Hand-over after the visit to the water utility's pump stations

They want a DN150 lug butterfly valve with a hand-worked gearbox and wheel, for shutting and throttling water lines. The levers on their present valves creep and slam. We expect to sell 5,000 a year.

**Fits between and under**
- EN 1092 PN16 flanges on both sides, eight M20 on a 240 mm circle; face to face 56 mm (EN 558 series 20).
- Either pipe must come off while the other stays bolted and holds 8 bar.
- They swap drives. The top must be ISO 5211 F07 with a 14 mm square. Their electric drives want the square 19 mm proud of the seating face; their hand levers are bored through and want at least 30 mm.
- Room: 400 mm above the pipe centre, and 180 mm from it towards the walkway, where the wheel faces.
- One fitter lifts it: under 16 kg.

**Duty**
- Drop-tight from both sides at 16 bar.
- Water up to 100 °C; wet outdoor sites down to -10 °C.
- At 250 m³/h the open valve may lose 0.05 bar at most.

**Handling**
- Shut at full pressure with no more than 150 N at the rim, in ten turns or fewer. Clockwise shuts.
- It stays where it is left, whatever the flow does.
- People heave on the wheel at the end of travel. Count on 250 N, and nothing may break.
- The position must be readable from above. The fitter must be able to set both ends of travel by a few degrees.
- The gearbox gets no maintenance. Worn seals are changed in the utility's own workshop with ordinary tools.

**Price**
A middle-of-the-range valve. It competes with standard catalogue valves, so cost counts, but a leaking seat would lose us the customer.

# The design

**What 16 bar does to a 150 mm disc**

The shut disc carries 1.6 MPa × π/4 × 150² = 28 kN, and everything between disc and body must take it. Turning the disc out of its rubber at that pressure needs about 119 Nm. That is an estimate, to be tested on the first liners.

At 150 N, a bare lever for 119 Nm would be 0.79 m long. It would sweep far past the 180 mm limit and creep with the flow, so the drive needs reduction and must lock itself.

**A loose liner round a centred disc**

An offset disc with a clamped seat ring keeps the stem out of the seal, but it seals less readily from one side. A centred disc in a full rubber liner seals equally both ways. Bonding the rubber to the iron would hold it well, but the workshop could not change it. I choose a loose moulded EPDM liner that straddles a land in the body. EPDM suits water from -20 to 120 °C but not mineral oil, so it is fitted with silicone grease.

The liner is 8 mm thick with a 150 mm bore. The disc is 151.8 mm across, so it squeezes the rubber 0.9 mm all round, or 11%. The liner's side flanges are 6 mm thick in recesses 5 mm deep. The pipe flanges press them down 1 mm until metal meets metal at 56 mm, so the liner is also both gaskets.

The stem pierces the liner, so the flat ends of the disc's boss press 1.2 mm into round pads at every angle. Two O-rings higher up back the pads.

**Disc and stem**

The disc is 316 stainless, investment cast. It is a lens 23 mm thick in the middle with an edge rounded to a 2.5 mm radius, and its stem boss is 37 mm at the thickest. Open, that boss is the main obstruction in the flow.

Cross pins would fix disc to stem cheaply, but they pierce the boss and give water a path to the stem. I use 36 fine splines, hidden low in the bore. With half of them bearing, 119 Nm gives 119,000 / (9.25 × 1 × 24 × 18) = 30 MPa. Round bores of 20 and 17 mm above and below the splines carry the pressure.

The foot bush lies 93.5 mm from the pipe axis and the neck bush 99.5 mm, so the foot bush takes 28.3 × 99.5 / 193 = 14.6 kN. Its middle lies 21 mm beyond the disc's end, so the 16.95 mm stem foot sees 14,600 × 21 / 478 = 640 MPa in bending. Soft stainless would bend. The stem is therefore 420, hardened and tempered to 32 HRC, which yields at about 800 MPa. The liner keeps water off it.

PTFE-lined bronze bushes sit close to the liner on both sides. The foot bush sees 14,600 / (17 × 20) = 43 MPa. A solid bronze bush guides the top.

Line pressure pushes the stem up with 1.6 × π/4 × 20² = 500 N. A slotted steel plate in a stem groove, held by two M4 screws, stops it.

**Body and the top that takes three drives**

The body is ductile iron, sand cast, then machined and epoxy coated. Its eight lugs are tapped M20 right through, so each pipe has its own bolts. The foot is closed, which leaves one stem exit to seal.

The top flange lies 210 mm above the pipe axis. This puts the wheel's lowest point at 159 mm, above the 142.5 mm edge of the pipe flanges.

The levers want 30 mm of square and the electric drives want 19. I give the stem 37 mm above the body and put an 18 mm aluminium spacer under the gearbox. A neck 18 mm taller would save the spacer, but the levers would no longer fit.

**Eight turns and one hand**

A single-start worm on a 32-tooth quadrant gives eight turns for 90°. With module 2 and a 24 mm worm, the lead angle is atan(6.28 / 75.4) = 4.8°. At a friction of 0.1 the mesh is 43.5% efficient, so the worm needs 119 / (32 × 0.435) = 8.5 Nm. On a 95 mm radius that is 90 N; bearings and seals bring it to about 110 N. A ratio of 24 would need about 147 N, with nothing in hand. A ratio of 40 would take all ten turns and widen the quadrant by 8 mm in radius.

The worm is left-handed so that clockwise shuts. It is case-hardened. The quadrant is GJS-600 iron with hardened, throated teeth that wrap the worm, because 119 / 0.032 = 3.7 kN passes through two or three of them. Needle thrust bearings take the same force into the housing.

**Stops that take the heave**

At 250 N on the rim and a mesh friction of only 0.08, the quadrant delivers about 300 Nm. Its flanks meet M8 screws 25 mm off the axis, so one screw takes 12 kN. In 16 mm of aluminium thread that is about 40 MPa of shear. The stops sit in the gearbox, so this force never reaches the stem.

**Making 5,000 a year**

Housing and cover are die cast in A380. The volume should pay for the dies, which ask for draft, walls of 3 to 5 mm and cored bosses. The handwheel is pressed from 2.5 mm steel and welded to a turned hub. The input shaft is tempered 12 mm bar. Indicator and stop caps are injection moulded; retainer and name plate are stamped. Bushes, seals, thrust bearings, pins, dowels, studs and screws are bought in standard sizes.

**Order of assembly**

1. Press the three bushes into the body from above.
2. Fold in the liner, push in the greased disc, then lower the stem with its O-rings and retainer. Screw the retainer down, test shell and seat, and rivet on the plate.
3. Press the two shaft bushes into the housing, then lower in quadrant, worm and thrust bearings in mesh. Slide in the shaft, pin it, fit seal and plug, pack with 80 ml of grease and close the cover.
4. Pin on the wheel, fit the studs, and bolt spacer and gearbox to the valve.
5. Set both stops; push on caps and indicator.

**Check against the brief**

*Fit.* Met: PN16 bolting, 56 mm face to face, F07 with the 14 mm square, 19 mm proud on the spacer and 37 mm on the body. Height above the pipe centre is 353 mm of 400, reach to the walkway 157 of 180, mass 14.3 kg of 16.

*Sealing.* Tightness at 16 bar both ways is to be tested. So is 8 bar with one pipe off: the bolts see only about 3 kN each, but the liner then lacks a flange on its free side. The EPDM covers the temperature range, but heat swells it and cold stiffens it, so tightness and torque are to be tested at 100 and -10 °C. Wet sites are not shown: a salt-spray test must cover the bare aluminium spacer between iron and stainless studs.

*Flow.* To be tested. I estimate a Kv of 1,350, which gives (250 / 1,350)² = 0.034 bar.

*Hand force and turns.* Eight turns, and clockwise shuts: both met. About 110 N is within 150 N by calculation; the seat torque behind it is to be tested.

*Staying put.* To be tested. The worm locks by itself while mesh friction exceeds 0.08. Below that, only the drag of bushes and seals holds it.

*The 250 N heave.* To be tested. The dowel holes may yield locally, and the metal at the root of each stop boss is less than 2 mm thick towards the grease room. Both stresses must be worked out before release; larger dowels or thicker roots may have to follow. If the disc jams on debris in mid-travel, the stops do not help: the 14 mm square starts to yield at about 260 Nm, or 210 to 240 N at the rim. F07 and the square fix that size, so the manual must forbid forcing the wheel. A ban won't stop everyone, so this stays open: the stem needs a steel that yields above 800 × 300 / 260 = 920 MPa.

*Stem and disc.* At 16 bar, stress at the mouths of the disc's bores may pass yield locally. It must be worked out, and the boss ends thickened if it does. The pressure test must show that the disc still turns freely.

*Reading, setting, service.* Met: an indicator on top, and 5° at each stop for 2.2 mm of screw. The gearbox is greased for life, which is to be tested once the utility says how many strokes that means. On the bench, a new liner needs four nuts and two screws undone.

*Price.* Not costed. Quotes for dies, castings and bought parts must be set against catalogue prices.

design.py (build123d, millimetres) builds the pieces and their assembly, and ends with product, the parts list, where each made piece names the folder of its shop programs. Its other words: bodies: what moves as one, the first standing still; joins: how the copies of a body hold; joints: a tree, each at 0 in the pose drawn; stops: copies that meet at the end of a range; couples: gears, screws, belts and cables; order: each copy with the way it comes from, and how far; show: about six seconds of the product at work; stands: false if it is held, hung or bolted down; mounted: what a wall, door or bench holds; yearly: how many are made in a year; spec: the ratings, loads, sizes and flows of such a product; fills: oil, gas, sand, potting or vacuum in a vessel, not drawn. Part 1 of 2:

FILE: design.py
"""Lug butterfly valve DN150 PN16 with a worm gearbox and handwheel, shut."""
from math import acos, atan2, cos, degrees, hypot, pi, radians, sin, sqrt, tan

from build123d import *


# Body: origin on the pipe axis, which runs along y
BOLT_CIRCLE, LUGS, LUG_THREAD = 240, 8, 20  # EN 1092 PN16 DN150
FACE_TO_FACE = 56  # EN 558 series 20
LUG_R, LUG_W, LUG_L, LUG_FLARE = 21.5, 48, 30, 8
RING_R, FACE_R, SAND_DRAFT = 103.5, 101.5, 1.5
LUG_BREAK, RIM_BREAK = 0.5, 0.3  # chamfers at the lugs' threads, and round the raised faces and the top flange
NECK_R, COLLAR_R, RIB_W, RIB_X, WEB_TOP, FOOT_END = 20, 26, 12, 25, 131, 123
TOP, FLANGE_D, FLANGE_T = 210, 86, 12  # the rim is under the 90 of ISO 5211 F07
STUD_CIRCLE, STUD_HOLE, RECESS_D, RECESS_H = 70, 9, 55, 3  # ISO 5211 F07
SPIGOT_D, SPIGOT_H = RECESS_D - 0.1, RECESS_H - 0.5
BORE_R, LINER_SEAT = 83, 23  # the land that the liner straddles
POCKET_D, POCKET_H = 47, 4.5  # sinks the retainer and its screws below the recess
TOP_BORE, NECK_BORE, FOOT_BORE, SEAT_LEAD = 26, 23, 19, 0.5  # the seats of the bushes
TOP_SEAT, NECK_SEAT, FOOT_SEAT, FOOT_FLOOR = 172, 84.5, 103.5, 108  # their shoulders, from the pipe axis
NECK_CLEAR, STEM_CLEAR, FOOT_CLEAR, DRILL_POINT = 24, 21, 17.5, 0.3  # the bores beyond the shoulders
NOTCH_D, NOTCH_H = 2, 3  # marks the pipe's direction on the flange's rim
PAD_Y, PLATE_Z, PLATE_W, PLATE_H, PLATE_T = 21, 158, 25, 50, 0.5
RIVET_D, RIVET_L, RIVET_HOLE, RIVET_GRID = 2, 5, 2.2, (19, 44)
EARTH_THREAD, EARTH_DEPTH, EARTH_SPOT = 5, 11, 11
EARTH_X, EARTH_Z = 0.5 - FLANGE_D / 2, TOP - FLANGE_T / 2

# Liner, disc and stem
LINER_R, LINER_MOUTH, LINER_LAND, LINER_RIM, LINER_FACE = 75, 81, 15, 96, FACE_TO_FACE / 2 + 1
BEADS, BEAD_R, BEAD_H = (86.5, 91.5), 1.5, 0.3  # sealing ribs on the liner's faces
SQUEEZE, HUB_SQUEEZE, HUB_FLAT, HUB_PAD_R = 0.9, 1.2, 72.5, 17
EDGE_R, EDGE_ANGLE, EDGE_FOOT = 2.5, 60, 1  # the disc's rounded sealing edge
DISC_R, BOSS_R, DISC_RIB = LINER_R + SQUEEZE, 14.5, 3.5
LENS = [(0, 11.5), (66, 4.5), (70, 2.5)]  # radius and half thickness, for 16 bar
BELLY_R = 18.5  # the boss swells with the lens
STEM_D, FOOT_D, PLAY = 20, 17, 0.05
STEM_END, WAIST_L = -105.5, 12  # the hob runs out in the waist
SPLINES, SPLINE_MODULE, SPLINE_SHIFT, SPLINE_PLAY = 36, 0.5, 0.5, 0.08  # they drive the disc
SPLINE_R = SPLINE_MODULE * (SPLINES / 2 + SPLINE_SHIFT)
DRIVE_LOW, DRIVE_TOP, CHIP_ROOM_D, CHIP_ROOM_W = -46, -21, 20.5, 4
HEAD_SQUARE, HEAD_D, HEAD_L, HEAD_OUT = 14, 18, 38.5, 19  # ISO 5211 square 14, down to the body's face
HEAD_FILLET, HEAD_CHAMFER, MARK_W, MARK_DEPTH = 1.5, 1, 2, 0.8
BUSH_L, FOOT_BUSH_L, BUSH_LEAD, TOP_LEAD = 30, 20, 0.3, 0.5
GLAND_D, GLAND_W, GLAND_Z = 16.7, 2.7, (181, 191)  # O-ring grooves in the stem
RETAINER_D, RETAINER_T, GROOVE_D = 46, 2, 16
RETAINER_PITCH, RETAINER_THREAD, RETAINER_HOLE, RETAINER_DEPTH = 35, 4, 4.5, 8
SPACER_H, SPACER_BORE = 18, 46

# Worm gear, 32:1, self-locking at a lead angle under 5 degrees, left-handed so that clockwise shuts
MODULE, TEETH, PRESSURE_ANGLE, BACKLASH, WORM_D, GEAR_W = 2, 32, 20, 0.2, 24, 16
LEAD, GEAR_R = pi * MODULE, TEETH * MODULE / 2
ADDENDUM, TIP_ROOM = 0.8 * MODULE, 0.6  # stub teeth, for the hand's force against a stop
FAN_R, THROAT_R = GEAR_R + 1.25 * MODULE, WORM_D / 2 - ADDENDUM
WORM_TIP, WORM_ROOT = WORM_D / 2 + ADDENDUM, WORM_D / 2 - MODULE
WORM_GAP, WORM_L, THREAD_L, WORM_HUB, WORM_PIN = 1.7, 44.2, 21, 19.5, -17
JOURNAL_D, JOURNAL_PLAY, SHOULDER_D, CAST_HUB_R, HUB_BORE, SOCKET_L = 32, 0.1, 39, 22, 20, 22
PLUG_L, GRIP_D, GRIP_Z, PEG_X, PEG_D, PEG_L = 14, 22.9, 44, 12.8, 3, 3  # the indicator's plug, O-ring groove and key
SEAL_GROOVE_D, SEAL_GROOVE_W, SEAL_Z, LEAD_IN = 28.8, 2.8, (8, 47), 1.2
MOUTH_R = JOURNAL_D / 2 + LEAD_IN * tan(radians(30))  # where the O-rings enter the bores

# Gearbox: origin on the stem axis, in its foot
BOX_R, BOX_FRONT, BOX_BACK, BACK_X, CORNER_R = 47, 38, 67, 40, 4
HOUSING_H, STEP_Z, STEP, WALL, DIE_DRAFT, CORE_DRAFT = 40, 17, 1.5, 4.5, 1, 1.5
WORM_Y, WORM_Z, TROUGH_R = GEAR_R + WORM_D / 2, 28, 23
THRUST_X, THRUST_D, THRUST_T, THRUST_FILLET = 28, 26, 5.75, 4
SHAFT_BORE, SHAFT_BUSH_L, HUB_SEAT, STUD_BOSS, STUD_DEPTH, STUD_IN = 16, 8, 16, 15, 14, 12
SEAL_BORE, SEAL_X = 18, 36.3  # seal and plug sit on this step, and the bushes are pressed flush with it
STUD_BOSS_H, CORE_SKIN = STUD_DEPTH + 5, 1.5
CORE_TOP = STUD_BOSS_H - CORE_SKIN  # cores beside the stop screws' bosses end below the grease room
# Pockets under the thick walls: x, y, length, angle, top
CORED = [(34.5, -31, 13, 0, CORE_TOP), (37.6, -31, 6.5, 0, 24.5), (33.3, 44, 30, 90, 17), (33.3, 58, 7, 90, 24), (33.3, 31.5, 7, 90, 24.5)]
GASKET_T, GASKET_GAP = 0.5, 0.4  # the torque of the cover screws sets the gap
COVER_Z, COVER_H, DIAL_D, DIAL_H = HOUSING_H + GASKET_GAP, 11.5, 66, 1
SCREWS = [(-40, -31), (40, -31), (34, 60), (-34, 60)]
DOWELS, DOWEL_D, DOWEL_L = [(-31.5, -33), (34.5, 32)], 5, 14  # they carry the upper journal's load
DOWEL_SEAT, DOWEL_HOLE, DOWEL_DEPTH = 4.97, 5.08, 7.5  # tight in the housing, free in the cover
SCREW_THREAD, SCREW_HOLE, SCREW_DEPTH, SCREW_SEAT = 5, 5.5, 11, 6.3
STUD_THREAD, STOP_THREAD, STOP_X, STOP_Y, STOP_SPOT, STOP_FACE = 8, 8, 25, 17.5, 18, BOX_FRONT - 0.5
STOP_BOSS, STOP_GRIP = 14, 2 * STOP_THREAD
HUB_TOP, SHOULDER_TOP = 53.5, COVER_Z - 0.5
INDICATOR_D, INDICATOR_T, CAP_D, CAP_L = 52, 3, 17, 20
NUT_AF, NUT_H, WASHER_T, STUD_L, STOP_L, STOP_SEAL_T, SEAL_W = 13, 6.8, 1.6, 55, 30, 1, 3

# Handwheel: origin in the plane of its lip, z outward
SHAFT_D, SHAFT_CHAMFER, PIN_D, PIN_SINK, SHAFT_END = 12, 0.8, 4, 5.2, SEAL_X - 0.8
WHEEL_X, WHEEL_R, WHEEL_T, RIM_DEPTH, DISH_DEPTH, WEB_DEPTH = 157, 95, 2.5, 25, 18, 3
SPOKES, SPOKE_W, WINDOW_IN, WINDOW_OUT, WINDOW_CORNER = 4, 28, 40, 62, 6
GRIPS, GRIP_W, GRIP_DEPTH, WHEEL_TURN = 8, 28, 13, 8
HUB_D, HUB_L, HUB_SPIGOT, HUB_SPIGOT_L, HUB_PIN = 24, 28, 18, 5.5, 12
HUB_X = WHEEL_X - DISH_DEPTH - HUB_L
SHAFT_OUT = HUB_X + HUB_L + HUB_SPIGOT_L

# Heights above the floor, the last two above the pipe axis
AXIS_Z = BOLT_CIRCLE / 2 * cos(pi / LUGS) + LUG_R
BOX_Z = AXIS_Z + TOP + SPACER_H
STEM_TOP = TOP + SPACER_H + HEAD_OUT
POCKET_Z = TOP - RECESS_H - POCKET_H
# The body's bores on the stem axis: diameter, mouth, floor
STEM_BORES = [(STEM_CLEAR, POCKET_Z, LINER_R), (NECK_BORE, POCKET_Z, NECK_SEAT), (NECK_CLEAR, POCKET_Z, NECK_SEAT + BUSH_L + 1), (TOP_BORE, POCKET_Z, TOP_SEAT),
              (FOOT_CLEAR, -BORE_R, -FOOT_FLOOR), (FOOT_BORE, -BORE_R, -FOOT_SEAT)]

UP = (Align.CENTER, Align.CENTER, Align.MIN)
DOWN = (Align.CENTER, Align.CENTER, Align.MAX)


def polar(r, angle):
    return r * cos(radians(angle)), r * sin(radians(angle))


LUG_HOLES = [polar(BOLT_CIRCLE / 2, (k + 0.5) * 360 / LUGS) for k in range(LUGS)]
STUDS = [polar(STUD_CIRCLE / 2, 45 + 90 * k) for k in range(4)]
RIVETS = [(i * RIVET_GRID[0] / 2, j * RIVET_GRID[1] / 2) for i in (-1, 1) for j in (-1, 1)]
RETAINER_SCREWS = [(side * RETAINER_PITCH / 2, 0) for side in (-1, 1)]
STOPS = [(side * STOP_X, WORM_Z) for side in (-1, 1)]
GAPS = [(k + 0.5) * 360 / TEETH for k in range(-2, TEETH // 4 + 2)]


def turned(*profile):
    """A solid of revolution about z, from (radius, z) corners."""
    with BuildPart() as part:
        with BuildSketch(Plane.XZ):
            Polygon(*profile, align=None)
        revolve(axis=Axis.Z)
    return part.part


def body_blank():
    """The outside of the body, before any bore or hole."""
    with BuildSketch() as lug:
        Circle(LUG_R)
        x, y = polar(LUG_R, 90 - LUG_FLARE)
        root = y + LUG_L * tan(radians(LUG_FLARE))
        Polygon((x, y), (x - LUG_L, root), (x - LUG_L, -root), (x, -y), align=None)
    with BuildPart() as web:  # ribs beside the neck, sweeping into the top lugs
        with BuildSketch(Plane.XZ) as outline:
            lug_x, top = LUG_HOLES[1][0], TOP - FLANGE_T / 2
            Polygon((0, BORE_R), (lug_x, BORE_R), (lug_x, WEB_TOP), (RIB_X, WEB_TOP + 2), (RIB_X, top), (0, top), align=None)
            fillet(outline.vertices().sort_by_distance((RIB_X, WEB_TOP))[0], 10)
            mirror(about=Plane.YZ)
        extrude(amount=RIB_W / 2, taper=2 * SAND_DRAFT)
        fillet(web.faces().sort_by(Axis.Y)[0].edges(), 2)
        mirror(about=Plane.XZ)
    with BuildPart() as body:
        with BuildSketch(Plane.XZ) as outline:
            Circle(RING_R)
            with PolarLocations(BOLT_CIRCLE / 2, LUGS, 180 / LUGS):
                add(lug.sketch)
            fillet([v for v in outline.vertices() if Vector(v).length < RING_R + 1 and abs(v.Y) > 1], 7)
        extrude(amount=LUG_W / 2, taper=SAND_DRAFT)
        fillet(body.faces().sort_by(Axis.Y)[0].edges(), 2.5)
        with BuildSketch():  # raised face, blended into the lugs
            with BuildLine():
                ring = Polyline((FACE_R + 1.2, -LUG_W / 2), (RING_R - 0.2, 0), (0, 0), (0, -FACE_TO_FACE / 2), (FACE_R, -FACE_TO_FACE / 2))
                RadiusArc(ring @ 1, ring @ 0, 8)
            make_face()
        revolve(axis=Axis.Y)
        with BuildSketch(Plane.XZ):  # name plate pad, and the rib from it down to the foot
            with Locations((0, PLATE_Z)):
                RectangleRounded(PLATE_W + 2, PLATE_H + 2, 2)
                Rectangle(RIB_W + 1, PLATE_Z + FOOT_END - 6, align=(Align.CENTER, Align.MAX))
        extrude(amount=PAD_Y, taper=SAND_DRAFT)
        mirror(about=Plane.XZ)
        under = TOP - FLANGE_T
        add(turned((0, -FOOT_END), (NECK_R - 4, 2 - FOOT_END), (NECK_R - 1, 5 - FOOT_END), (NECK_R, 0), (NECK_R, under - 9),
                   (COLLAR_R, under - 4), (COLLAR_R, under), (FLANGE_D / 2, under), (FLANGE_D / 2, TOP), (0, TOP)))
        add(web.part)
    return body.part


def make_body():
    with BuildPart() as body:
        add(body_blank())
        Cylinder(BORE_R, FACE_TO_FACE, rotation=(90, 0, 0), mode=Mode.SUBTRACT)
        with Locations(Plane.XZ.offset(LINER_SEAT), Plane.ZX.offset(LINER_SEAT)):
            Cylinder(LINER_RIM, LINER_FACE, align=UP, mode=Mode.SUBTRACT)
        with Locations(Plane.XZ), Locations(*LUG_HOLES):
            Hole(LUG_THREAD / 2)
        chamfer(body.edges(Select.LAST).filter_by(GeomType.CIRCLE), LUG_BREAK)
        chamfer([e for e in body.edges().filter_by(GeomType.CIRCLE) if round(e.radius, 2) in (FACE_R, FLANGE_D / 2)], RIM_BREAK)
        with Locations((0, 0, TOP)):
            CounterBoreHole(POCKET_D / 2, RECESS_D / 2, RECESS_H, TOP - POCKET_Z)
            with Locations((0, -FLANGE_D / 2)):
                Hole(NOTCH_D / 2, NOTCH_H)
            with Locations(*STUDS):
                Hole(STUD_HOLE / 2, FLANGE_T)
        for d, mouth, floor in STEM_BORES:  # each step leads a bush in or stops it
            add(turned((0, floor - d * DRILL_POINT), (d / 2, floor), (d / 2, mouth + 1), (0, mouth + 1)), mode=Mode.SUBTRACT)
            if d in (TOP_BORE, FOOT_BORE):
                add(turned((0, mouth - d / 2 - SEAT_LEAD), (d / 2 + SEAT_LEAD + 1, mouth + 1), (0, mouth + 1)), mode=Mode.SUBTRACT)
        with Locations((0, 0, POCKET_Z)), Locations(*RETAINER_SCREWS):
            Hole(RETAINER_THREAD / 2, RETAINER_DEPTH)
        with Locations(Plane.XZ.offset(PAD_Y)), Locations((0, PLATE_Z)), Locations(*RIVETS):
            Hole(RIVET_D / 2, RIVET_L)
        with Locations(Plane((EARTH_X, 0, EARTH_Z), z_dir=(-1, 0, 0))):
            Cylinder(EARTH_SPOT / 2, 2, align=UP, mode=Mode.SUBTRACT)
            Hole(EARTH_THREAD / 2, EARTH_DEPTH)
    return body.part


def liner_blank():
    """The liner without its stem holes. Its faces stand proud of the body as the flange gaskets."""
    with BuildPart() as passage:
        with BuildSketch(Plane.XZ):  # flats bear on the ends of the disc's boss
            Circle(LINER_R)
            Rectangle(2 * LINER_RIM, 2 * (HUB_FLAT - HUB_SQUEEZE), mode=Mode.INTERSECT)
        extrude(amount=LINER_FACE, both=True)
    slope = (LINER_FACE - LINER_LAND) / (LINER_MOUTH - LINER_R)
    half = [(LINER_R - 3, LINER_LAND - 3 * slope), (LINER_MOUTH, LINER_FACE), (LINER_RIM, LINER_FACE), (LINER_RIM, LINER_SEAT), (BORE_R, LINER_SEAT)]
    with BuildPart() as liner:
        with BuildSketch() as section:
            Polygon(*[(r, -y) for r, y in half], *half[::-1], align=None)
            fillet([v for v in section.vertices() if abs(v.X - LINER_MOUTH) < 0.1], 3)
            fillet([v for v in section.vertices().group_by(Axis.X)[-1] if abs(v.Y) > LINER_SEAT + 1], 0.8)
            with Locations(*[(r, side * (LINER_FACE + BEAD_H - BEAD_R)) for r in BEADS for side in (-1, 1)]):
                Circle(BEAD_R)
        revolve(axis=Axis.Y)
        add(passage.part, mode=Mode.SUBTRACT)
        with Locations(Plane.XY, Plane.YX), Locations((0, 0, HUB_FLAT - HUB_SQUEEZE)):  # full pads round the stem holes: the first stem seal
            Cone(HUB_PAD_R, HUB_PAD_R + 6, 7.5, align=UP)
    return liner.part


def make_liner():
    with BuildPart() as liner:
        add(liner_blank())
        Cylinder(STEM_D / 2 - 0.4, LINER_RIM, align=UP, mode=Mode.SUBTRACT)  # both holes grip the stem
        Cylinder(FOOT_D / 2 - 0.4, LINER_RIM, align=DOWN, mode=Mode.SUBTRACT)
    return liner.part


def disc_blank(stock=0.0):
    """A lens with a bevelled band, stem boss and cross rib, trimmed to a circle with two flats."""
    reach = DISC_R + 2.4
    with BuildPart() as rib:
        with BuildSketch():
            half = [(-reach - 3, 2.4), (-BOSS_R, BELLY_R - 0.7), (BOSS_R, BELLY_R - 0.7), (reach + 3, 2.4)]
            Polygon(*[(x, -y) for x, y in half], *half[::-1], align=None)
        extrude(amount=DISC_RIB / 2, both=True)
        fillet([e for e in rib.edges() if e.length > BOSS_R], 1.2)
    with BuildPart() as boss:
        end = (reach + 3, BOSS_R - 0.5, 1)
        for z, r, web in (end, (0, BELLY_R, LENS[0][1] - 0.8), (-end[0], *end[1:])):
            with BuildSketch(Plane.XY.offset(z)) as section:
                Circle(r)
                Rectangle(2 * BELLY_R + 4, 2 * web)
                fillet([v for v in section.vertices() if abs(v.X) < r], 6)
        loft()
    with BuildPart() as disc:
        with BuildSketch():
            with BuildLine():
                TangentArc(*LENS[:2], tangent=(1, 0))
                Polyline(*LENS[1:], (reach, 2), (reach, 0), (0, 0), LENS[0])
            make_face()
            mirror(about=Plane.XZ)
        revolve(axis=Axis.Y)
        add(boss.part)
        add(rib.part)
        Box(3 * reach, reach, 2 * (HUB_FLAT + stock), mode=Mode.INTERSECT)
        Cylinder(DISC_R + 1, reach, rotation=(90, 0, 0), mode=Mode.INTERSECT)
    return disc.part


def spline_outline(root, tip, play=0.0):
    """The corners of the involute splines; root and tip in modules from their middle circle."""
    angle = radians(PRESSURE_ANGLE)
    pitch_r, flank = SPLINES * SPLINE_MODULE / 2, []
    thickness = SPLINE_MODULE * (pi / 2 + 2 * SPLINE_SHIFT * tan(angle)) - play
    for r in (SPLINE_R - root * SPLINE_MODULE, SPLINE_R, SPLINE_R + tip * SPLINE_MODULE):
        roll = acos(pitch_r * cos(angle) / r)
        flank.append((r, degrees(thickness / (2 * pitch_r) + tan(angle) - angle - tan(roll) + roll)))
    return [polar(r, (k + 0.5) * 360 / SPLINES - side * half) for k in range(SPLINES) for side in (1, -1) for r, half in flank[::side]]


def socket(flats, corner):
    """A broached square with its corners cut off."""
    a, b = flats / 2, flats / 2 - corner
    return [(a, -b), (a, b), (b, a), (-b, a), (-a, b), (-a, -b), (-b, -a), (b, -a)]


DISC_SOCKET, HEAD_SOCKET = spline_outline(1, 1.2), socket(HEAD_SQUARE, 1)


def make_disc():
    """Round bores at both ends of the boss bear the pressure; the splines between them only drive."""
    with BuildPart() as disc:
        add(disc_blank())
        with BuildSketch():
            with BuildLine():
                crown = CenterArc((DISC_R - EDGE_R, 0), EDGE_R, -EDGE_ANGLE, 2 * EDGE_ANGLE)
                foot = JernArc(crown @ 1, crown % 1, EDGE_FOOT, -EDGE_ANGLE)
                rest = Polyline(foot @ 1, ((foot @ 1).X, BOSS_R), (LINER_RIM, BOSS_R), (LINER_RIM, 0))
                mirror([*foot.edges(), *rest.edges()], about=Plane.XZ)
            make_face()
        revolve(axis=Axis.Y, mode=Mode.SUBTRACT)
        Hole(FOOT_D / 2)
        with Locations((0, 0, DRIVE_TOP)):
            Cylinder(STEM_D / 2, 2 * DISC_R, align=UP, mode=Mode.SUBTRACT)
        with Locations((0, 0, DRIVE_LOW)):
            Cylinder(CHIP_ROOM_D / 2, CHIP_ROOM_W, align=DOWN, mode=Mode.SUBTRACT)
        with BuildSketch(Plane.XY.offset(DRIVE_LOW)):
            Polygon(*DISC_SOCKET, align=None)
        extrude(amount=DRIVE_TOP - DRIVE_LOW, mode=Mode.SUBTRACT)
    return disc.part


def stem_profile():
    """(radius, z) of the foot, the drive and the head, with lead-ins for the seals."""
    foot, drive, shank, head = (FOOT_D - PLAY) / 2, SPLINE_R + SPLINE_MODULE, (STEM_D - PLAY) / 2, HEAD_D / 2
    return ([(foot - 1, STEM_END), (foot, STEM_END + 2), (foot, DRIVE_LOW - 2)],
            [(drive, DRIVE_LOW + 1), (drive, DRIVE_TOP), (foot, DRIVE_TOP + 3), (foot, DRIVE_TOP + WAIST_L), (shank, DRIVE_TOP + WAIST_L + 4)],
            [(shank, STEM_TOP - HEAD_L - 2), (head, STEM_TOP - HEAD_L - 0.3), (head, STEM_TOP - HEAD_CHAMFER), (head - HEAD_CHAMFER, STEM_TOP)])


STEM_GROOVES = [(GROOVE_D, POCKET_Z - 0.1, RETAINER_T + 0.2), *[(GLAND_D, z - GLAND_W / 2, GLAND_W) for z in GLAND_Z]]


def make_stem():
    foot, drive, head = stem_profile()
    with BuildPart() as flats:  # what is milled away round the square
        with BuildSketch(Plane.XZ) as section:
            x, low = (HEAD_SQUARE - PLAY) / 2, STEM_TOP - HEAD_L
            Polygon((x, low), (STEM_D, low), (STEM_D, STEM_TOP), (x - HEAD_CHAMFER, STEM_TOP), (x, STEM_TOP - HEAD_CHAMFER), align=None)
            fillet(section.vertices().sort_by_distance((x, low))[0], HEAD_FILLET)
        extrude(amount=STEM_D / 2, both=True)
    with BuildPart() as stem:
        add(turned((0, STEM_END), *foot, *drive, *head, (0, STEM_TOP)))
        with BuildSketch(Plane.XY.offset(foot[-1][1])):
            Circle(STEM_D)
            Polygon(*spline_outline(1.25, 1.1, SPLINE_PLAY), align=None, mode=Mode.SUBTRACT)
        extrude(amount=drive[2][1] - foot[-1][1], mode=Mode.SUBTRACT)
        with PolarLocations(0, 4):
            add(flats.part, mode=Mode.SUBTRACT)
        for d, z, width in STEM_GROOVES:
            add(Pos(Z=z) * make_ring(d, STEM_D + 1, width), mode=Mode.SUBTRACT)
        with Locations((0, 0, STEM_TOP)):  # a groove that lies as the disc does
            Box(STEM_D, MARK_W, MARK_DEPTH, align=DOWN, mode=Mode.SUBTRACT)
    return stem.part


def make_retainer():
    """Slotted plate in the stem's groove, against blow-out"""
    with BuildPart() as plate:
        with BuildSketch() as outline:
            Circle(RETAINER_D / 2)
            SlotCenterPoint((0, RETAINER_D / 2), (0, 0), GROOVE_D + 0.5, mode=Mode.SUBTRACT)
            fillet(outline.vertices().group_by(Axis.Y)[-1], 2)
            with Locations(*RETAINER_SCREWS):
                Circle(RETAINER_HOLE / 2, mode=Mode.SUBTRACT)
        extrude(amount=RETAINER_T)
    return plate.part


def make_name_plate():
    with BuildPart() as plate:
        with BuildSketch():
            RectangleRounded(PLATE_W, PLATE_H, 1.5)
            with Locations(*RIVETS):
                Circle(RIVET_HOLE / 2, mode=Mode.SUBTRACT)
        extrude(amount=PLATE_T)
    return plate.part


def make_spacer():
    with BuildPart() as spacer:
        Cylinder(FLANGE_D / 2, SPACER_H, align=UP)
        Cylinder(SPIGOT_D / 2, SPIGOT_H, align=DOWN)
        with Locations((0, 0, SPACER_H)):
            CounterBoreHole(SPACER_BORE / 2, RECESS_D / 2, RECESS_H)
            with Locations(*STUDS):
                Hole(STUD_HOLE / 2)
    return spacer.part


def box_plan(inset=0.0):
    """The gearbox from above: square in front, round the quadrant, narrower along the worm."""
    with BuildSketch() as plan:
        r, x, front, back = BOX_R - inset, BACK_X - inset, inset - BOX_FRONT, BOX_BACK - inset
        waist = polar(r, degrees(acos(x / r)))
        with BuildLine():
            Polyline((0, front), (r, front), (r, 0))
            RadiusArc((r, 0), waist, -r)
            Polyline(waist, (x, back), (0, back))
            mirror(about=Plane.YZ)
        make_face()
        fillet([v for v in plan.vertices() if abs(v.Y - waist[1]) < 0.1], 8 + inset)
        rows = plan.vertices().group_by(Axis.Y)
        fillet([v for v in rows[0] + rows[-1] if abs(v.X) > 1], max(CORNER_R - inset, 2))
    return plan.sketch


def box_side(inset=0.0):
    """The housing from the side: a flat foot, and a round trough under the worm."""
    r, heel = TROUGH_R - inset, WORM_Y - 3 - inset
    with BuildPart() as side:
        with BuildSketch(Plane.YZ) as outline:
            with BuildLine():
                Polyline((WORM_Y + r, WORM_Z), (WORM_Y + r + 1, HUB_TOP), (-BOX_R, HUB_TOP), (-BOX_R, inset), (heel - 1, inset), (heel, WORM_Z - r), (WORM_Y, WORM_Z - r))
                CenterArc((WORM_Y, WORM_Z), r, -90, 90)
            make_face()
            fillet(outline.vertices().filter_by_position(Axis.X, heel - 2, heel + 1), 2)
        extrude(amount=BOX_R + 1, both=True)
    return side.part


def room_plan():
    """The housing's mouth; the walls thicken for the shaft's bearings, the screws and the dowels"""
    side, front, pad, back, ends = BOX_R - WALL - 0.5, WALL + 2.5 - BOX_FRONT, 9.5 - BOX_FRONT, BOX_BACK - WALL, THRUST_X - 0.4
    half = [(STOP_X - 4, front), (STOP_X + 1, pad), (STOP_X + 9.5, pad), (STOP_X + 12.5, pad + 3.5), (side, pad + 3.5), (side, 4),
            (BACK_X - 7, 24), (ends, 29), (ends, back)]
    with BuildSketch() as plan:
        Polygon(*half, *[(-x, y) for x, y in half[::-1]], align=None)
        fillet(plan.vertices(), 3)
    return plan.sketch


def housing_blank():
    """The housing before any bore or hole."""
    with BuildPart() as room:
        with BuildSketch(Plane.XY.offset(HOUSING_H)):
            add(room_plan())
        extrude(amount=-HOUSING_H)
        draft(room.faces().filter_by(Plane.XY, reverse=True), Plane.XY.offset(HOUSING_H), -CORE_DRAFT)
        add(box_side(WALL), mode=Mode.INTERSECT)
        with BuildSketch():  # stud bosses, tied to the walls
            for x, y in STUDS:
                SlotCenterPoint((2 * x, 2 * y), (x, y), STUD_BOSS)
        extrude(amount=STUD_BOSS_H, taper=CORE_DRAFT, mode=Mode.SUBTRACT)
        with BuildSketch(), Locations(*[(x, -STOP_FACE) for x, _ in STOPS]):  # bosses for the stop screws' threads
            RectangleRounded(STOP_BOSS + 1, 2 * STOP_GRIP + 1.5, 3)
        extrude(amount=WORM_Z + STOP_BOSS / 2 + 1, taper=CORE_DRAFT, mode=Mode.SUBTRACT)
        r = SHOULDER_D / 2 + 1
        add(turned((0, 0), (r + 2, 0), (r + 2, WALL), (r + 0.5, WALL + 1.5), (r, HUB_SEAT), (0, HUB_SEAT)), mode=Mode.SUBTRACT)
    with BuildPart() as housing:
        for inset, depth in ((0, HOUSING_H - STEP_Z), (STEP, HOUSING_H)):
            with BuildSketch(Plane((0, 0, HOUSING_H), (-1, 0, 0), (0, 0, -1))):
                add(box_plan(inset))
            extrude(amount=depth, taper=DIE_DRAFT)
        add(box_side(), mode=Mode.INTERSECT)
        add(room.part, mode=Mode.SUBTRACT)
        Cylinder(SPIGOT_D / 2, SPIGOT_H, align=DOWN)
        for x, y, length, angle, top in CORED:
            with BuildSketch(), Locations((x, y), (-x, y)):
                SlotOverall(length, 5.5, rotation=angle)
            extrude(amount=top, taper=CORE_DRAFT, mode=Mode.SUBTRACT)
        with Locations(*[(-x, y, HOUSING_H) for x, y in DOWELS]):  # the thick corners without a dowel are cored from above
            Cone(1.9, 2.3, DOWEL_DEPTH + 1, align=DOWN, mode=Mode.SUBTRACT)
        with Locations(*[(x, y) for x, y in STUDS if y < 0]):  # and the stop screws' bosses from below
            Cone(3.25, 2.8, CORE_TOP, align=UP, mode=Mode.SUBTRACT)
        with Locations((0, 5.2 - STOP_FACE)), GridLocations(2 * STOP_X - 7, 0, 2, 1):
            Cone(2, 1.5, STEP_Z + 2, align=UP, mode=Mode.SUBTRACT)
    return housing.part


def make_housing():
    with BuildPart() as seat:  # a flat face for each thrust bearing
        with BuildSketch(Plane.YZ):
            SlotCenterPoint((WORM_Y, HOUSING_H), (WORM_Y, WORM_Z), THRUST_D + 2 * THRUST_FILLET)
        extrude(amount=THRUST_FILLET + 0.02, both=True)
        fillet(seat.faces().filter_by(Axis.X).edges(), THRUST_FILLET)
    with BuildPart() as housing:
        add(housing_blank())
        with GridLocations(2 * (THRUST_X - THRUST_FILLET - 0.02), 0, 2, 1):
            add(seat.part, mode=Mode.SUBTRACT)
        Hole(JOURNAL_D / 2)
        with Locations((0, 0, HUB_SEAT)):
            Cone(JOURNAL_D / 2, MOUTH_R, LEAD_IN, align=DOWN, mode=Mode.SUBTRACT)
        with Locations(*STUDS):
            Cylinder(STUD_THREAD / 2, STUD_DEPTH, align=UP, mode=Mode.SUBTRACT)
        with Locations((0, 0, HOUSING_H)), Locations(*SCREWS):
            Hole(SCREW_THREAD / 2, SCREW_DEPTH)
        with Locations((0, 0, HOUSING_H)), Locations(*DOWELS):
            Hole(DOWEL_SEAT / 2, DOWEL_DEPTH)
        with Locations(Plane.YZ), Locations((WORM_Y, WORM_Z)):
            Hole(SHAFT_BORE / 2)
            with Locations(Plane.XY, Plane.YX):
                r, mouth = SEAL_BORE / 2, SEAL_X + SEAL_W
                add(turned((0, SEAL_X), (r, SEAL_X), (r, mouth), (r + tan(radians(30)), mouth + 1), (0, mouth + 1)), mode=Mode.SUBTRACT)
        with Locations(Plane.XZ.offset(STOP_FACE)), Locations(*STOPS):
            Cylinder(STOP_SPOT / 2, 2, align=UP, mode=Mode.SUBTRACT)
            Hole(STOP_THREAD / 2, STOP_FACE - STOP_Y)
    return housing.part


def cover_blank():
    """The cover before its bore and screw holes."""
    with BuildPart() as cover:
        with BuildSketch():
            add(box_plan())
        extrude(amount=COVER_H, taper=2 * DIE_DRAFT)
        fillet(cover.faces().sort_by(Axis.Z)[-1].edges(), 1.2)
        with BuildSketch() as hollow:
            add(box_plan(WALL - 0.5))
            for places, r in ((SCREWS, 7), (DOWELS, 5.5)):
                with Locations(*places):
                    Circle(r, mode=Mode.SUBTRACT)
            fillet([v for v in hollow.vertices() if any((Vector(v) - Vector(s)).length < 7.1 for s in SCREWS + DOWELS)], 2)
        pocket = extrude(amount=COVER_H - 3.5, taper=2 * CORE_DRAFT, mode=Mode.PRIVATE)
        add(pocket.fillet(1.5, pocket.faces().sort_by(Axis.Z)[-1].edges()), mode=Mode.SUBTRACT)
        Cone(SHOULDER_D / 2, SHOULDER_D / 2 + 0.6, COVER_H, align=UP)
        with Locations((0, 0, COVER_H)):
            Cone(DIAL_D / 2, DIAL_D / 2 - 0.2, DIAL_H, align=UP)
        with BuildSketch(Plane.XY.offset(COVER_H)), PolarLocations(DIAL_D / 2 + 6, 2):  # the marks for shut
            RectangleRounded(5, 9, 1)
        extrude(amount=DIAL_H / 2)
        with Locations((0, 0, SCREW_SEAT)), Locations(*SCREWS):
            Cone(4.5, 4.8, COVER_H - SCREW_SEAT, align=UP, mode=Mode.SUBTRACT)
    return cover.part


def make_cover():
    with BuildPart() as cover:
        add(cover_blank())
        Hole(JOURNAL_D / 2)
        Cone(MOUTH_R, JOURNAL_D / 2, LEAD_IN, align=UP, mode=Mode.SUBTRACT)
        with Locations(*SCREWS):
            Hole(SCREW_HOLE / 2)
        with Locations(*DOWELS):
            Cylinder(DOWEL_HOLE / 2, DOWEL_DEPTH, align=UP, mode=Mode.SUBTRACT)
    return cover.part


def make_gasket():
    with BuildPart() as gasket:
        with BuildSketch():
            add(box_plan())
            add(room_plan(), mode=Mode.SUBTRACT)
            with Locations((0, WORM_Y)):  # clear of the thrust bearings
                RectangleRounded(2 * THRUST_X + 2, THRUST_D, 3, mode=Mode.SUBTRACT)
            with Locations(*SCREWS, *DOWELS):
                Circle(SCREW_HOLE / 2, mode=Mode.SUBTRACT)
        extrude(amount=GASKET_T)
    return gasket.part


def sector_plan(stock=0.0):
    """The quadrant's fan as it lies when shut; each flank meets one stop screw squarely."""
    with BuildSketch() as fan:
        Circle(FAN_R + stock)
        with Locations((-STOP_Y, -STOP_Y)):
            Rectangle(2 * BOX_R, 2 * BOX_R, align=Align.MIN, mode=Mode.INTERSECT)
        Circle(CAST_HUB_R)
    return fan.sketch


def flank_point(reach, z, side):
    """Where the worm's flank touches the quadrant: z off the middle plane, reach from the worm's axis."""
    r, depth, slope, rise = hypot(reach, z), reach - WORM_D / 2, tan(radians(PRESSURE_ANGLE)), LEAD / (2 * pi)
    along = side * (LEAD / 4 + BACKLASH / 2 - (r - WORM_D / 2) * slope) - rise * atan2(z, reach)
    contact = depth / (side * slope * reach / r - rise * z / r**2)
    return Vector(GEAR_R - depth, contact).rotate(Axis.Z, degrees((along - contact) / GEAR_R))


def tooth_gap():
    """One throated gap, centred on +x at z = 0. Its flanks wrap the worm and touch it along a line."""
    with BuildPart() as gap:
        for z in [k * (GEAR_W + 1) / 8 for k in range(-4, 5)]:
            tip, root = (sqrt(r**2 - z**2) for r in (WORM_TIP, WORM_TIP + TIP_ROOM))
            reaches = [tip + (WORM_Y - FAN_R - tip) * k / 5 for k in range(6)]
            with BuildSketch(Plane.XY.offset(z)):
                with BuildLine():
                    left = Spline([flank_point(reach, z, 1) for reach in reaches])
                    right = Spline([flank_point(reach, z, -1) for reach in reaches])
                    ThreePointArc(left @ 0, polar(WORM_Y - root, -degrees(atan2(z, tip)) / TEETH), right @ 0)
                    Line(left @ 1, right @ 1)
                make_face()
        loft()
    return gap.part


def make_quadrant():
    journal, shoulder, gap = (JOURNAL_D - JOURNAL_PLAY) / 2, SHOULDER_D / 2, tooth_gap()
    with BuildPart() as quadrant:
        with BuildSketch(Plane.XY.offset(WORM_Z)):
            add(sector_plan())
        extrude(amount=GEAR_W / 2, both=True)
        with Locations((0, 0, WORM_Z)):
            Torus(WORM_Y, THROAT_R, rotation=(0, 0, 180), mode=Mode.SUBTRACT)
        with Locations([Pos(Z=WORM_Z) * Rot(Z=angle) for angle in GAPS]):
            add(gap, mode=Mode.SUBTRACT)
        add(turned((0, 0), (journal - 0.5, 0), (journal, 1), (journal, HUB_SEAT), (shoulder, HUB_SEAT), (shoulder, SHOULDER_TOP),
                   (journal, SHOULDER_TOP), (journal, HUB_TOP - 1), (journal - 0.5, HUB_TOP), (0, HUB_TOP)))
        with Locations(*[(0, 0, z - SEAL_GROOVE_W / 2) for z in SEAL_Z]):
            add(make_ring(SEAL_GROOVE_D, JOURNAL_D, SEAL_GROOVE_W), mode=Mode.SUBTRACT)
        with Locations((0, 0, SOCKET_L)):
            Cylinder(HUB_BORE / 2, HUB_TOP, align=UP, mode=Mode.SUBTRACT)
        with BuildSketch():
            Polygon(*HEAD_SOCKET, align=None)
        extrude(amount=SOCKET_L, mode=Mode.SUBTRACT)
        with Locations((0, 0, GRIP_Z)):
            Cylinder(GRIP_D / 2, SEAL_GROOVE_W, mode=Mode.SUBTRACT)
        with Locations((PEG_X, 0, HUB_TOP)):
            Hole(PEG_D / 2, PEG_L + 1)
    return quadrant.part


def make_worm():
    """Along z, with a groove toward -y at its middle."""
    flank = WORM_GAP / 2 + (WORM_TIP + 0.5 - WORM_ROOT) * tan(radians(PRESSURE_ANGLE))
    with BuildPart() as groove:
        with BuildLine():
            Helix(LEAD, LEAD, WORM_ROOT, lefthand=True)
        with BuildSketch(Plane.XZ):
            Polygon((WORM_ROOT, -WORM_GAP / 2), (WORM_TIP + 0.5, -flank), (WORM_TIP + 0.5, flank), (WORM_ROOT, WORM_GAP / 2), align=None)
        sweep(is_frenet=True)
    with BuildPart() as worm:
        half = [(SHAFT_D / 2, WORM_L / 2), (WORM_HUB / 2, WORM_L / 2), (WORM_HUB / 2, THREAD_L / 2 + 2), (WORM_TIP, THREAD_L / 2 - 1)]
        add(turned(*[(r, -z) for r, z in half], *half[::-1]))
        for turn in range(-3, 3):
            add(Pos(Z=turn * LEAD) * Rot(Z=-90) * groove.part, mode=Mode.SUBTRACT)
        with Locations(Plane.YZ), Locations((0, WORM_PIN)):
            Hole(PIN_D / 2)
    return worm.part


SHAFT_PINS = (WORM_PIN, HUB_X + HUB_PIN)


def make_shaft():
    """Origin at the middle of the worm, z toward the handwheel."""
    with BuildPart() as shaft:
        with Locations((0, 0, -SHAFT_END)):
            Cylinder((SHAFT_D - PLAY) / 2, SHAFT_END + SHAFT_OUT, align=UP)
        chamfer(shaft.edges().filter_by(GeomType.CIRCLE), SHAFT_CHAMFER)
        with Locations([Plane((side * SHAFT_D / 2, 0, z), z_dir=(side, 0, 0)) for z in SHAFT_PINS for side in (-1, 1)]):
            CounterSinkHole(PIN_D / 2, PIN_SINK / 2, counter_sink_angle=90)  # no sharp edge passes the seal's lip
    return shaft.part


def wheel_form(inset):
    """All that lies outward of the handwheel's back (inset 0) or of its front (inset WHEEL_T)."""
    wall, beyond = WHEEL_R - 3, WHEEL_R + 45
    with BuildPart() as grip:
        with Locations((WHEEL_R - 8, 0, 0)):
            Box(16 - 2 * inset, GRIP_W - 2 * inset, 2 * (GRIP_DEPTH - inset))
        fillet(grip.edges(), 5 - inset)
    with BuildPart() as form:
        with BuildSketch(Plane.XZ) as section:
            Polygon((-10, -DISH_DEPTH), (HUB_D - 4, -DISH_DEPTH), (WINDOW_IN - 4, -WEB_DEPTH), (WINDOW_OUT + 3, -WEB_DEPTH), (WINDOW_OUT + 9, -RIM_DEPTH),
                    (wall - 5, -RIM_DEPTH), (wall - 0.5, -12), (wall, -WHEEL_T), (beyond, -WHEEL_T), (beyond, 30), (-10, 30), align=None)
            fillet([v for v in section.vertices() if v.X > 0 and v.Y < 0.1 - WEB_DEPTH], 7)
            fillet(section.vertices().sort_by_distance((wall, -WHEEL_T))[0], 2)
            offset(amount=-inset)
            split(bisect_by=Plane.YZ)
        revolve(axis=Axis.Z)
        with PolarLocations(0, GRIPS):
            add(grip.part)
    return form.part


def wheel_windows():
    with BuildSketch() as windows:
        Circle(WINDOW_OUT)
        Circle(WINDOW_IN, mode=Mode.SUBTRACT)
        with PolarLocations(WHEEL_R / 2, SPOKES):
            Rectangle(WHEEL_R, SPOKE_W, mode=Mode.SUBTRACT)
        fillet(windows.vertices(), WINDOW_CORNER)
    return windows.sketch


def make_handwheel():
    with BuildPart() as wheel:
        add(wheel_form(0))
        add(wheel_form(WHEEL_T), mode=Mode.SUBTRACT)
        with Locations((0, 0, 1)):
            Cylinder(WHEEL_R + 1.5, 2 * RIM_DEPTH, align=DOWN, mode=Mode.INTERSECT)
        with BuildSketch():
            add(wheel_windows())
            Circle(HUB_SPIGOT / 2)
        extrude(amount=-RIM_DEPTH, mode=Mode.SUBTRACT)
    return wheel.part


def make_wheel_hub():
    with BuildPart() as hub:
        Cylinder(HUB_D / 2, HUB_L, align=UP)
        chamfer(hub.edges().sort_by(Axis.Z)[0], 1)
        Cylinder(HUB_SPIGOT / 2 - PLAY, HUB_L + HUB_SPIGOT_L, align=UP)
        Hole(SHAFT_D / 2)
        with Locations(Plane.YZ), Locations((0, HUB_PIN)):
            Hole(PIN_D / 2)
    return hub.part


def make_indicator():
    with BuildPart() as indicator:
        Cone(INDICATOR_D / 2, INDICATOR_D / 2 - 0.1, INDICATOR_T, align=UP)
        fillet(indicator.edges().sort_by(Axis.Z)[-1], 1)
        with BuildSketch(Plane.XY.offset(INDICATOR_T)):  # a line that lies as the disc does
            SlotOverall(INDICATOR_D - 8, 1.5)
        extrude(amount=-0.3, mode=Mode.SUBTRACT)
        r = HUB_BORE / 2 - 0.1  # a plug, gripped and sealed by the O-ring in the quadrant's bore
        add(turned((r - 1.9, 0), (r - 1.7, -PLUG_L), (r - 0.7, -PLUG_L), (r - 0.12, 2 - PLUG_L), (r, 0)))
        with Locations((PEG_X, 0)):  # a peg keys it
            Cone(PEG_D / 2 - 0.25, PEG_D / 2 - 0.15, PEG_L, align=DOWN)
    return indicator.part


def make_stop_cap():
    """Soft; it stretches over the lock nut's corners, and a bead in its mouth catches behind them"""
    r, bead, room, dome = CAP_D / 2, NUT_AF / 2 - 0.2, NUT_AF / 2 + 0.15, CAP_L - CAP_D / 2
    with BuildPart() as cap:
        with BuildSketch(Plane.XZ):
            with BuildLine():
                Polyline((r - 0.3, dome), (r, 0), (room, 0), (bead, 0.5), (bead, STOP_SEAL_T), (room, STOP_SEAL_T + 0.4), (room - 0.2, dome))
                outer = CenterArc((0, dome), r - 0.3, 0, 90)
                inner = CenterArc((0, dome), room - 0.2, 0, 90)
                Line(outer @ 1, inner @ 1)
            make_face()
        revolve(axis=Axis.Z)
    return cap.part


# Bought parts
def make_ring(bore, outside, length):
    # Thrust bearings, seals and the plug are drawn by their outer sizes
    return turned((bore / 2, 0), (outside / 2, 0), (outside / 2, length), (bore / 2, length))


def make_bush(bore, outside, length, lead):
    """A bush, or without a bore a dowel, with a lead-in at each edge."""
    with BuildPart() as bush:
        add(make_ring(bore, outside, length))
        chamfer(bush.edges().filter_by(GeomType.CIRCLE), lead)
    return bush.part


def make_o_ring(bore, cord):
    with BuildPart() as ring:
        Torus((bore + cord) / 2, cord / 2)
    return ring.part


def make_screw(d, length, head=None, key=None):
    with BuildPart() as screw:
        Cylinder(d / 2, length, align=DOWN)
        chamfer(screw.edges().sort_by(Axis.Z)[0], 0.6)
        if head:
            Cylinder(head / 2, d, align=UP)
            chamfer(screw.edges().sort_by(Axis.Z)[-1], d / 10)
        if key:
            with BuildSketch(screw.faces().sort_by(Axis.Z)[-1]):
                RegularPolygon(key / 2, 6, major_radius=False)
            extrude(amount=-0.55 * d, mode=Mode.SUBTRACT)
    return screw.part


def make_button_screw(d, length, head, height, key):
    with BuildPart() as screw:
        Cylinder(head / 2, height, align=UP)
        fillet(screw.edges().sort_by(Axis.Z)[-1], 0.8 * height)
        add(make_screw(d, length))
        with BuildSketch(Plane.XY.offset(height)):
            RegularPolygon(key / 2, 6, major_radius=False)
        extrude(amount=-0.6 * height, mode=Mode.SUBTRACT)
    return screw.part


def make_nut(insert=False):
    with BuildPart() as nut:
        with BuildSketch():
            RegularPolygon(NUT_AF / 2, 6, major_radius=False)
        extrude(amount=NUT_H)
        bore, face = STUD_THREAD / 2, NUT_AF / 2 - 0.1
        add(turned((bore, 0), (face, 0), (face + 2, 1.5), (face + 2, NUT_H - 1.5), (face, NUT_H), (bore, NUT_H)), mode=Mode.INTERSECT)
        if insert:
            add(turned((bore, NUT_H), (6.1, NUT_H), (6.1, NUT_H + 1.5), (5.2, NUT_H + 2.4), (bore, NUT_H + 2.4)))
    return nut.part


def make_pin(length):
    # A slotted pin, 0.4 larger when free, drawn closed and as fitted
    with BuildPart() as pin:
        Cylinder(PIN_D / 2, length)
        chamfer(pin.edges().filter_by(GeomType.CIRCLE), 0.3)
        Hole(PIN_D / 2 - 0.8)
    return pin.part


def make_rivet():
    with BuildPart() as rivet:
        Cylinder(1.8, 1.3, align=UP)
        fillet(rivet.edges().sort_by(Axis.Z)[-1], 1.1)
        Cylinder(RIVET_D / 2 + 0.02, RIVET_L, align=DOWN)
    return rivet.part

if __name__ == "__main__":
    valve, box = Pos(Z=AXIS_Z), Pos(Z=BOX_Z)
    drive = box * Pos(0, WORM_Y, WORM_Z) * Rot(Y=-90)
    pad = valve * Pos(0, -PAD_Y, PLATE_Z) * Rot(X=90)
    earth = valve * Pos(EARTH_X, 0, EARTH_Z) * Rot(Y=-90)
    stops = [box * Pos(x, 0, z) * Rot(X=90) for x, z in STOPS]
    shaft_bush, dowel = make_bush(SHAFT_D, SHAFT_BORE + 0.04, SHAFT_BUSH_L, BUSH_LEAD), make_bush(0, DOWEL_D, DOWEL_L, 0.5)
    stem_ring, hub_ring, thrust = make_o_ring(16, 2), make_o_ring(28.5, 2), make_ring(SHAFT_D, THRUST_D, THRUST_T)
    nut, stiff_nut, washer, rivet, cap = make_nut(), make_nut(insert=True), make_ring(8.4, 16, WASHER_T), make_rivet(), make_stop_cap()
    stud, stop_screw = make_screw(STUD_THREAD, STUD_L), make_screw(STOP_THREAD, STOP_L, key=4)
    cover_screw, retainer_screw = make_screw(SCREW_THREAD, 16, 8.5, 4), make_button_screw(RETAINER_THREAD, 8, 7.6, 2.2, 2.5)
    assembly = Compound(children=[
        valve * make_body(),  # Body-1
        valve * make_liner(),  # Liner-1
        valve * make_disc(),  # Disc-1
        valve * make_stem(),  # Stem-1
        valve * Pos(Z=-FOOT_SEAT - BUSH_LEAD / 2) * make_bush(FOOT_D, FOOT_BORE + 0.06, FOOT_BUSH_L, BUSH_LEAD),  # Foot bush-1
        valve * Pos(Z=NECK_SEAT - BUSH_LEAD / 2) * make_bush(STEM_D, NECK_BORE + 0.06, BUSH_L, BUSH_LEAD),  # Neck bush-1
        valve * Pos(Z=TOP_SEAT - TOP_LEAD / 2) * make_bush(STEM_D, TOP_BORE + 0.05, BUSH_L, TOP_LEAD),  # Top bush-1
        *[valve * Pos(Z=z) * stem_ring for z in GLAND_Z],  # Stem O-ring
        valve * Pos(Z=POCKET_Z) * make_retainer(),  # Retainer-1
        *[valve * Pos(x, y, POCKET_Z + RETAINER_T) * retainer_screw for x, y in RETAINER_SCREWS],  # Retainer screw
        pad * make_name_plate(),  # Name plate-1
        *[pad * Pos(x, y, PLATE_T) * rivet for x, y in RIVETS],  # Drive rivet
        earth * make_ring(5.3, 10, 1),  # Earth washer-1
        earth * Pos(Z=1) * make_screw(EARTH_THREAD, 10, 8.5, 4),  # Earth screw-1
        valve * Pos(Z=TOP) * make_spacer(),  # Spacer-1
        box * make_housing(),  # Housing-1
        *[box * Pos(x, y, STUD_IN) * stud for x, y in STUDS],  # Stud
        *[valve * Pos(x, y, TOP - FLANGE_T - WASHER_T) * washer for x, y in STUDS],  # Washer
        *[valve * Pos(x, y, TOP - FLANGE_T - WASHER_T) * Rot(X=180) * stiff_nut for x, y in STUDS],  # Nut
        box * make_quadrant(),  # Quadrant-1
        *[box * Pos(Z=z) * hub_ring for z in SEAL_Z],  # Hub O-ring
        *[box * Pos(x, y, HOUSING_H - DOWEL_L / 2) * dowel for x, y in DOWELS],  # Dowel
        box * Pos(Z=HOUSING_H) * make_gasket(),  # Gasket-1
        box * Pos(Z=COVER_Z) * make_cover(),  # Cover-1
        *[box * Pos(x, y, COVER_Z + SCREW_SEAT) * cover_screw for x, y in SCREWS],  # Cover screw
        box * Pos(Z=GRIP_Z) * make_o_ring(19, 2),  # Indicator O-ring-1
        box * Pos(Z=HUB_TOP) * make_indicator(),  # Indicator-1
        *[stop * Pos(Z=STOP_Y + STOP_L) * stop_screw for stop in stops],  # Stop screw
        *[stop * Pos(Z=STOP_FACE) * make_ring(8.7, NUT_AF, STOP_SEAL_T) for stop in stops],  # Sealing washer
        *[stop * Pos(Z=STOP_FACE + STOP_SEAL_T) * nut for stop in stops],  # Lock nut
        *[stop * Pos(Z=STOP_FACE) * cap for stop in stops],  # Stop cap
        drive * make_worm(),  # Worm-1
        drive * make_shaft(),  # Shaft-1
        *[drive * Pos(Z=z) * thrust for z in (THRUST_X - THRUST_T, -THRUST_X)],  # Thrust bearing
        *[drive * Pos(Z=z) * shaft_bush for z in (SEAL_X - SHAFT_BUSH_L, -SEAL_X)],  # Shaft bush
        drive * Pos(Z=SEAL_X) * make_ring(SHAFT_D - 0.4, SEAL_BORE + 0.2, SEAL_W),  # Shaft seal-1
        drive * Pos(Z=-SEAL_X - SEAL_W) * make_ring(0, SEAL_BORE + 0.1, SEAL_W),  # End plug-1
        drive * Pos(Z=WORM_PIN) * Rot(Y=90) * make_pin(WORM_HUB - 1.5),  # Worm pin-1
        drive * Pos(Z=HUB_X) * make_wheel_hub(),  # Wheel hub-1
        drive * Pos(Z=WHEEL_X) * Rot(Z=WHEEL_TURN) * make_handwheel(),  # Handwheel-1
        drive * Pos(Z=HUB_X + HUB_PIN) * Rot(Y=90) * make_pin(HUB_D),  # Wheel pin-1
    ])


def copies(name, count):
    return [f"{name}-{k + 1}" for k in range(count)]


def put(names, way, travel):
    return {"put": names, "from": way, "travel": travel}


ABOVE, BELOW, LEFT, RIGHT, FRONT, BACK = [0, 0, 1], [0, 0, -1], [-1, 0, 0], [1, 0, 0], [0, -1, 0], [0, 1, 0]
STROKE = 90 * TEETH
product = {
    "name": "Lug butterfly valve DN150 PN16 with worm gearbox",
    "yearly": 5000,
    "pieces": {
        "Body": {"folder": "body", "material": "ductile iron", "finish": "#2c6cbc paint"},
        "Liner": {"folder": "liner", "material": "rubber EPDM", "finish": "black rubber"},
        "Disc": {"folder": "disc", "material": "stainless steel 316", "finish": "stainless steel"},  # the casting grade 1.4408 (CF8M)
        "Stem": {"folder": "stem", "material": "stainless steel 420", "finish": "stainless steel"},
        "Retainer": {"folder": "retainer", "material": "stainless steel 304", "finish": "stainless steel"},
        "Name plate": {"folder": "name_plate", "material": "aluminium 5052-H32", "finish": "aluminium"},
        "Spacer": {"folder": "spacer", "material": "aluminium 6061-T6", "finish": "aluminium"},
        "Housing": {"folder": "housing", "material": "aluminium A380", "finish": "black paint"},
        "Cover": {"folder": "cover", "material": "aluminium A380", "finish": "black paint"},
        "Gasket": {"folder": "gasket", "material": "rubber NBR", "finish": "black rubber"},
        "Quadrant": {"folder": "quadrant", "material": "ductile iron GJS-600", "finish": "cast iron"},
        "Worm": {"folder": "worm", "material": "case-hardening steel 16MnCr5", "finish": "steel"},
        "Shaft": {"folder": "shaft", "material": "alloy steel 42CrMo4", "finish": "zinc steel"},
        "Handwheel": {"folder": "handwheel", "material": "steel DC01", "finish": "black paint"},
        "Wheel hub": {"folder": "wheel_hub", "material": "mild steel S235", "finish": "black paint"},
        "Indicator": {"folder": "indicator", "material": "ASA", "finish": "#f5e642 plastic"},
        "Stop cap": {"folder": "stop_cap", "material": "TPE", "finish": "black plastic"},
        "Top bush": {"bought": "solid bronze plain bush ISO 4379 20 x 26 x 30", "material": "phosphor bronze", "finish": "bronze", "grams": 57},
        "Neck bush": {"bought": "PTFE-lined bronze plain bush ISO 3547 20 x 23 x 30", "material": "phosphor bronze", "finish": "bronze", "grams": 24},
        "Foot bush": {"bought": "PTFE-lined bronze plain bush ISO 3547 17 x 19 x 20", "material": "phosphor bronze", "finish": "bronze", "grams": 8},
        "Shaft bush": {"bought": "sintered bronze plain bush ISO 2795 12 x 16 x 8", "material": "sintered bronze", "finish": "bronze", "grams": 5},
        "Thrust bearing": {"bought": "needle thrust bearing AXK 1226 with washers AS 1226 and LS 1226, 12 x 26 x 5.75", "material": "bearing steel 100Cr6", "finish": "steel", "grams": 15},
        "Shaft seal": {"bought": "NBR shaft seal 12 x 18 x 3", "material": "rubber NBR", "finish": "black rubber", "grams": 1},
        "End plug": {"bought": "sealing plug 18 x 3", "material": "steel DC01", "finish": "zinc steel", "grams": 3},
        "Stem O-ring": {"bought": "ORING 16x2", "material": "rubber EPDM"},
        "Hub O-ring": {"bought": "ORING 28.5x2", "material": "rubber NBR"},
        "Indicator O-ring": {"bought": "ORING 19x2", "material": "rubber EPDM"},
        "Sealing washer": {"bought": "bonded seal M8, 8.7 x 13 x 1", "material": "stainless steel 304", "finish": "stainless steel", "grams": 0.5},  # with an NBR lip
        "Dowel": {"bought": f"hardened dowel pin ISO 8734 {DOWEL_D} x {DOWEL_L} C1", "material": "stainless steel 420", "finish": "stainless steel", "grams": 2},
        "Retainer screw": {"bought": "ISO7380 M4x8", "finish": "stainless steel"},
        "Earth screw": {"bought": "ISO4762 M5x10", "finish": "stainless steel"},
        "Earth washer": {"bought": "ISO7089 M5", "finish": "stainless steel"},
        "Cover screw": {"bought": "ISO4762 M5x16", "finish": "stainless steel"},
        "Stud": {"bought": f"ROD M8x{STUD_L}", "finish": "stainless steel"},
        "Washer": {"bought": "ISO7089 M8", "finish": "stainless steel"},
        "Nut": {"bought": "ISO7040 M8", "finish": "stainless steel"},
        "Stop screw": {"bought": f"ISO4026 M8x{STOP_L}", "finish": "stainless steel"},
        "Lock nut": {"bought": "ISO4032 M8", "finish": "stainless steel"},
        "Worm pin": {"bought": "spring pin ISO 8752 4 x 18", "material": "spring steel", "finish": "blackened steel", "grams": 1},
        "Wheel pin": {"bought": "stainless spring pin ISO 8752 4 x 24", "material": "stainless spring steel 301", "finish": "stainless steel", "grams": 1.5},
        "Drive rivet": {"bought": "round-head grooved pin ISO 8746 2 x 5", "material": "stainless steel 304", "finish": "stainless steel", "grams": 0.2},
    },
    "bodies": {  # the inner washer of each thrust bearing turns with the worm
        "frame": ["Body-1"],
        "disc": ["Stem-1", "Disc-1", "Quadrant-1", "Indicator-1", "Indicator O-ring-1", *copies("Hub O-ring", 2), *copies("Stem O-ring", 2)],
        "wheel": ["Shaft-1", "Worm-1", "Worm pin-1", "Wheel hub-1", "Handwheel-1", "Wheel pin-1"],
    },
    "joins": [  # studs, cover screws and retainer screws also have threadlocker, which is left off this list
        *[[part, "Body-1", "press"] for part in ["Foot bush-1", "Neck bush-1", "Top bush-1", *copies("Drive rivet", 4)]],
        *[[part, "Housing-1", "press"] for part in ["Shaft seal-1", "End plug-1", *copies("Shaft bush", 2), *copies("Dowel", 2)]],
        *[[f"Stop cap-{k}", f"Lock nut-{k}", "snap"] for k in (1, 2)],
        *[[f"Stop cap-{k}", f"Sealing washer-{k}", "press"] for k in (1, 2)],
        ["Indicator-1", "Indicator O-ring-1", "press"],
        *[["Worm pin-1", part, "press"] for part in ("Shaft-1", "Worm-1")],
        *[["Wheel pin-1", part, "press"] for part in ("Shaft-1", "Wheel hub-1")],
        ["Handwheel-1", "Wheel hub-1", "weld"],  # MAG fillet round the spigot
    ],
    "joints": [
        {"name": "handwheel", "type": "hinge", "on": "frame", "moves": "wheel", "at": [0, WORM_Y, BOX_Z + WORM_Z], "axis": LEFT, "range": [0, STROKE]},
        {"name": "valve", "type": "hinge", "on": "frame", "moves": "disc", "at": [0, 0, AXIS_Z], "axis": ABOVE, "range": [0, 90]},  # the stop screws move each end by up to 5 degrees
    ],
    "couples": [{"follows": "valve", "drive": "handwheel", "ratio": 1 / TEETH, "between": ["Quadrant-1", "Worm-1"]}],
    "stops": [
        {"joint": "valve", "at": 0, "between": ["Quadrant-1", "Stop screw-2"]},
        {"joint": "valve", "at": 90, "between": ["Quadrant-1", "Stop screw-1"]},
    ],
    "fills": [{"in": "Housing-1", "of": "lithium grease", "litres": 0.08}],  # EP grade 2, for life: mesh, thrust bearings and journals
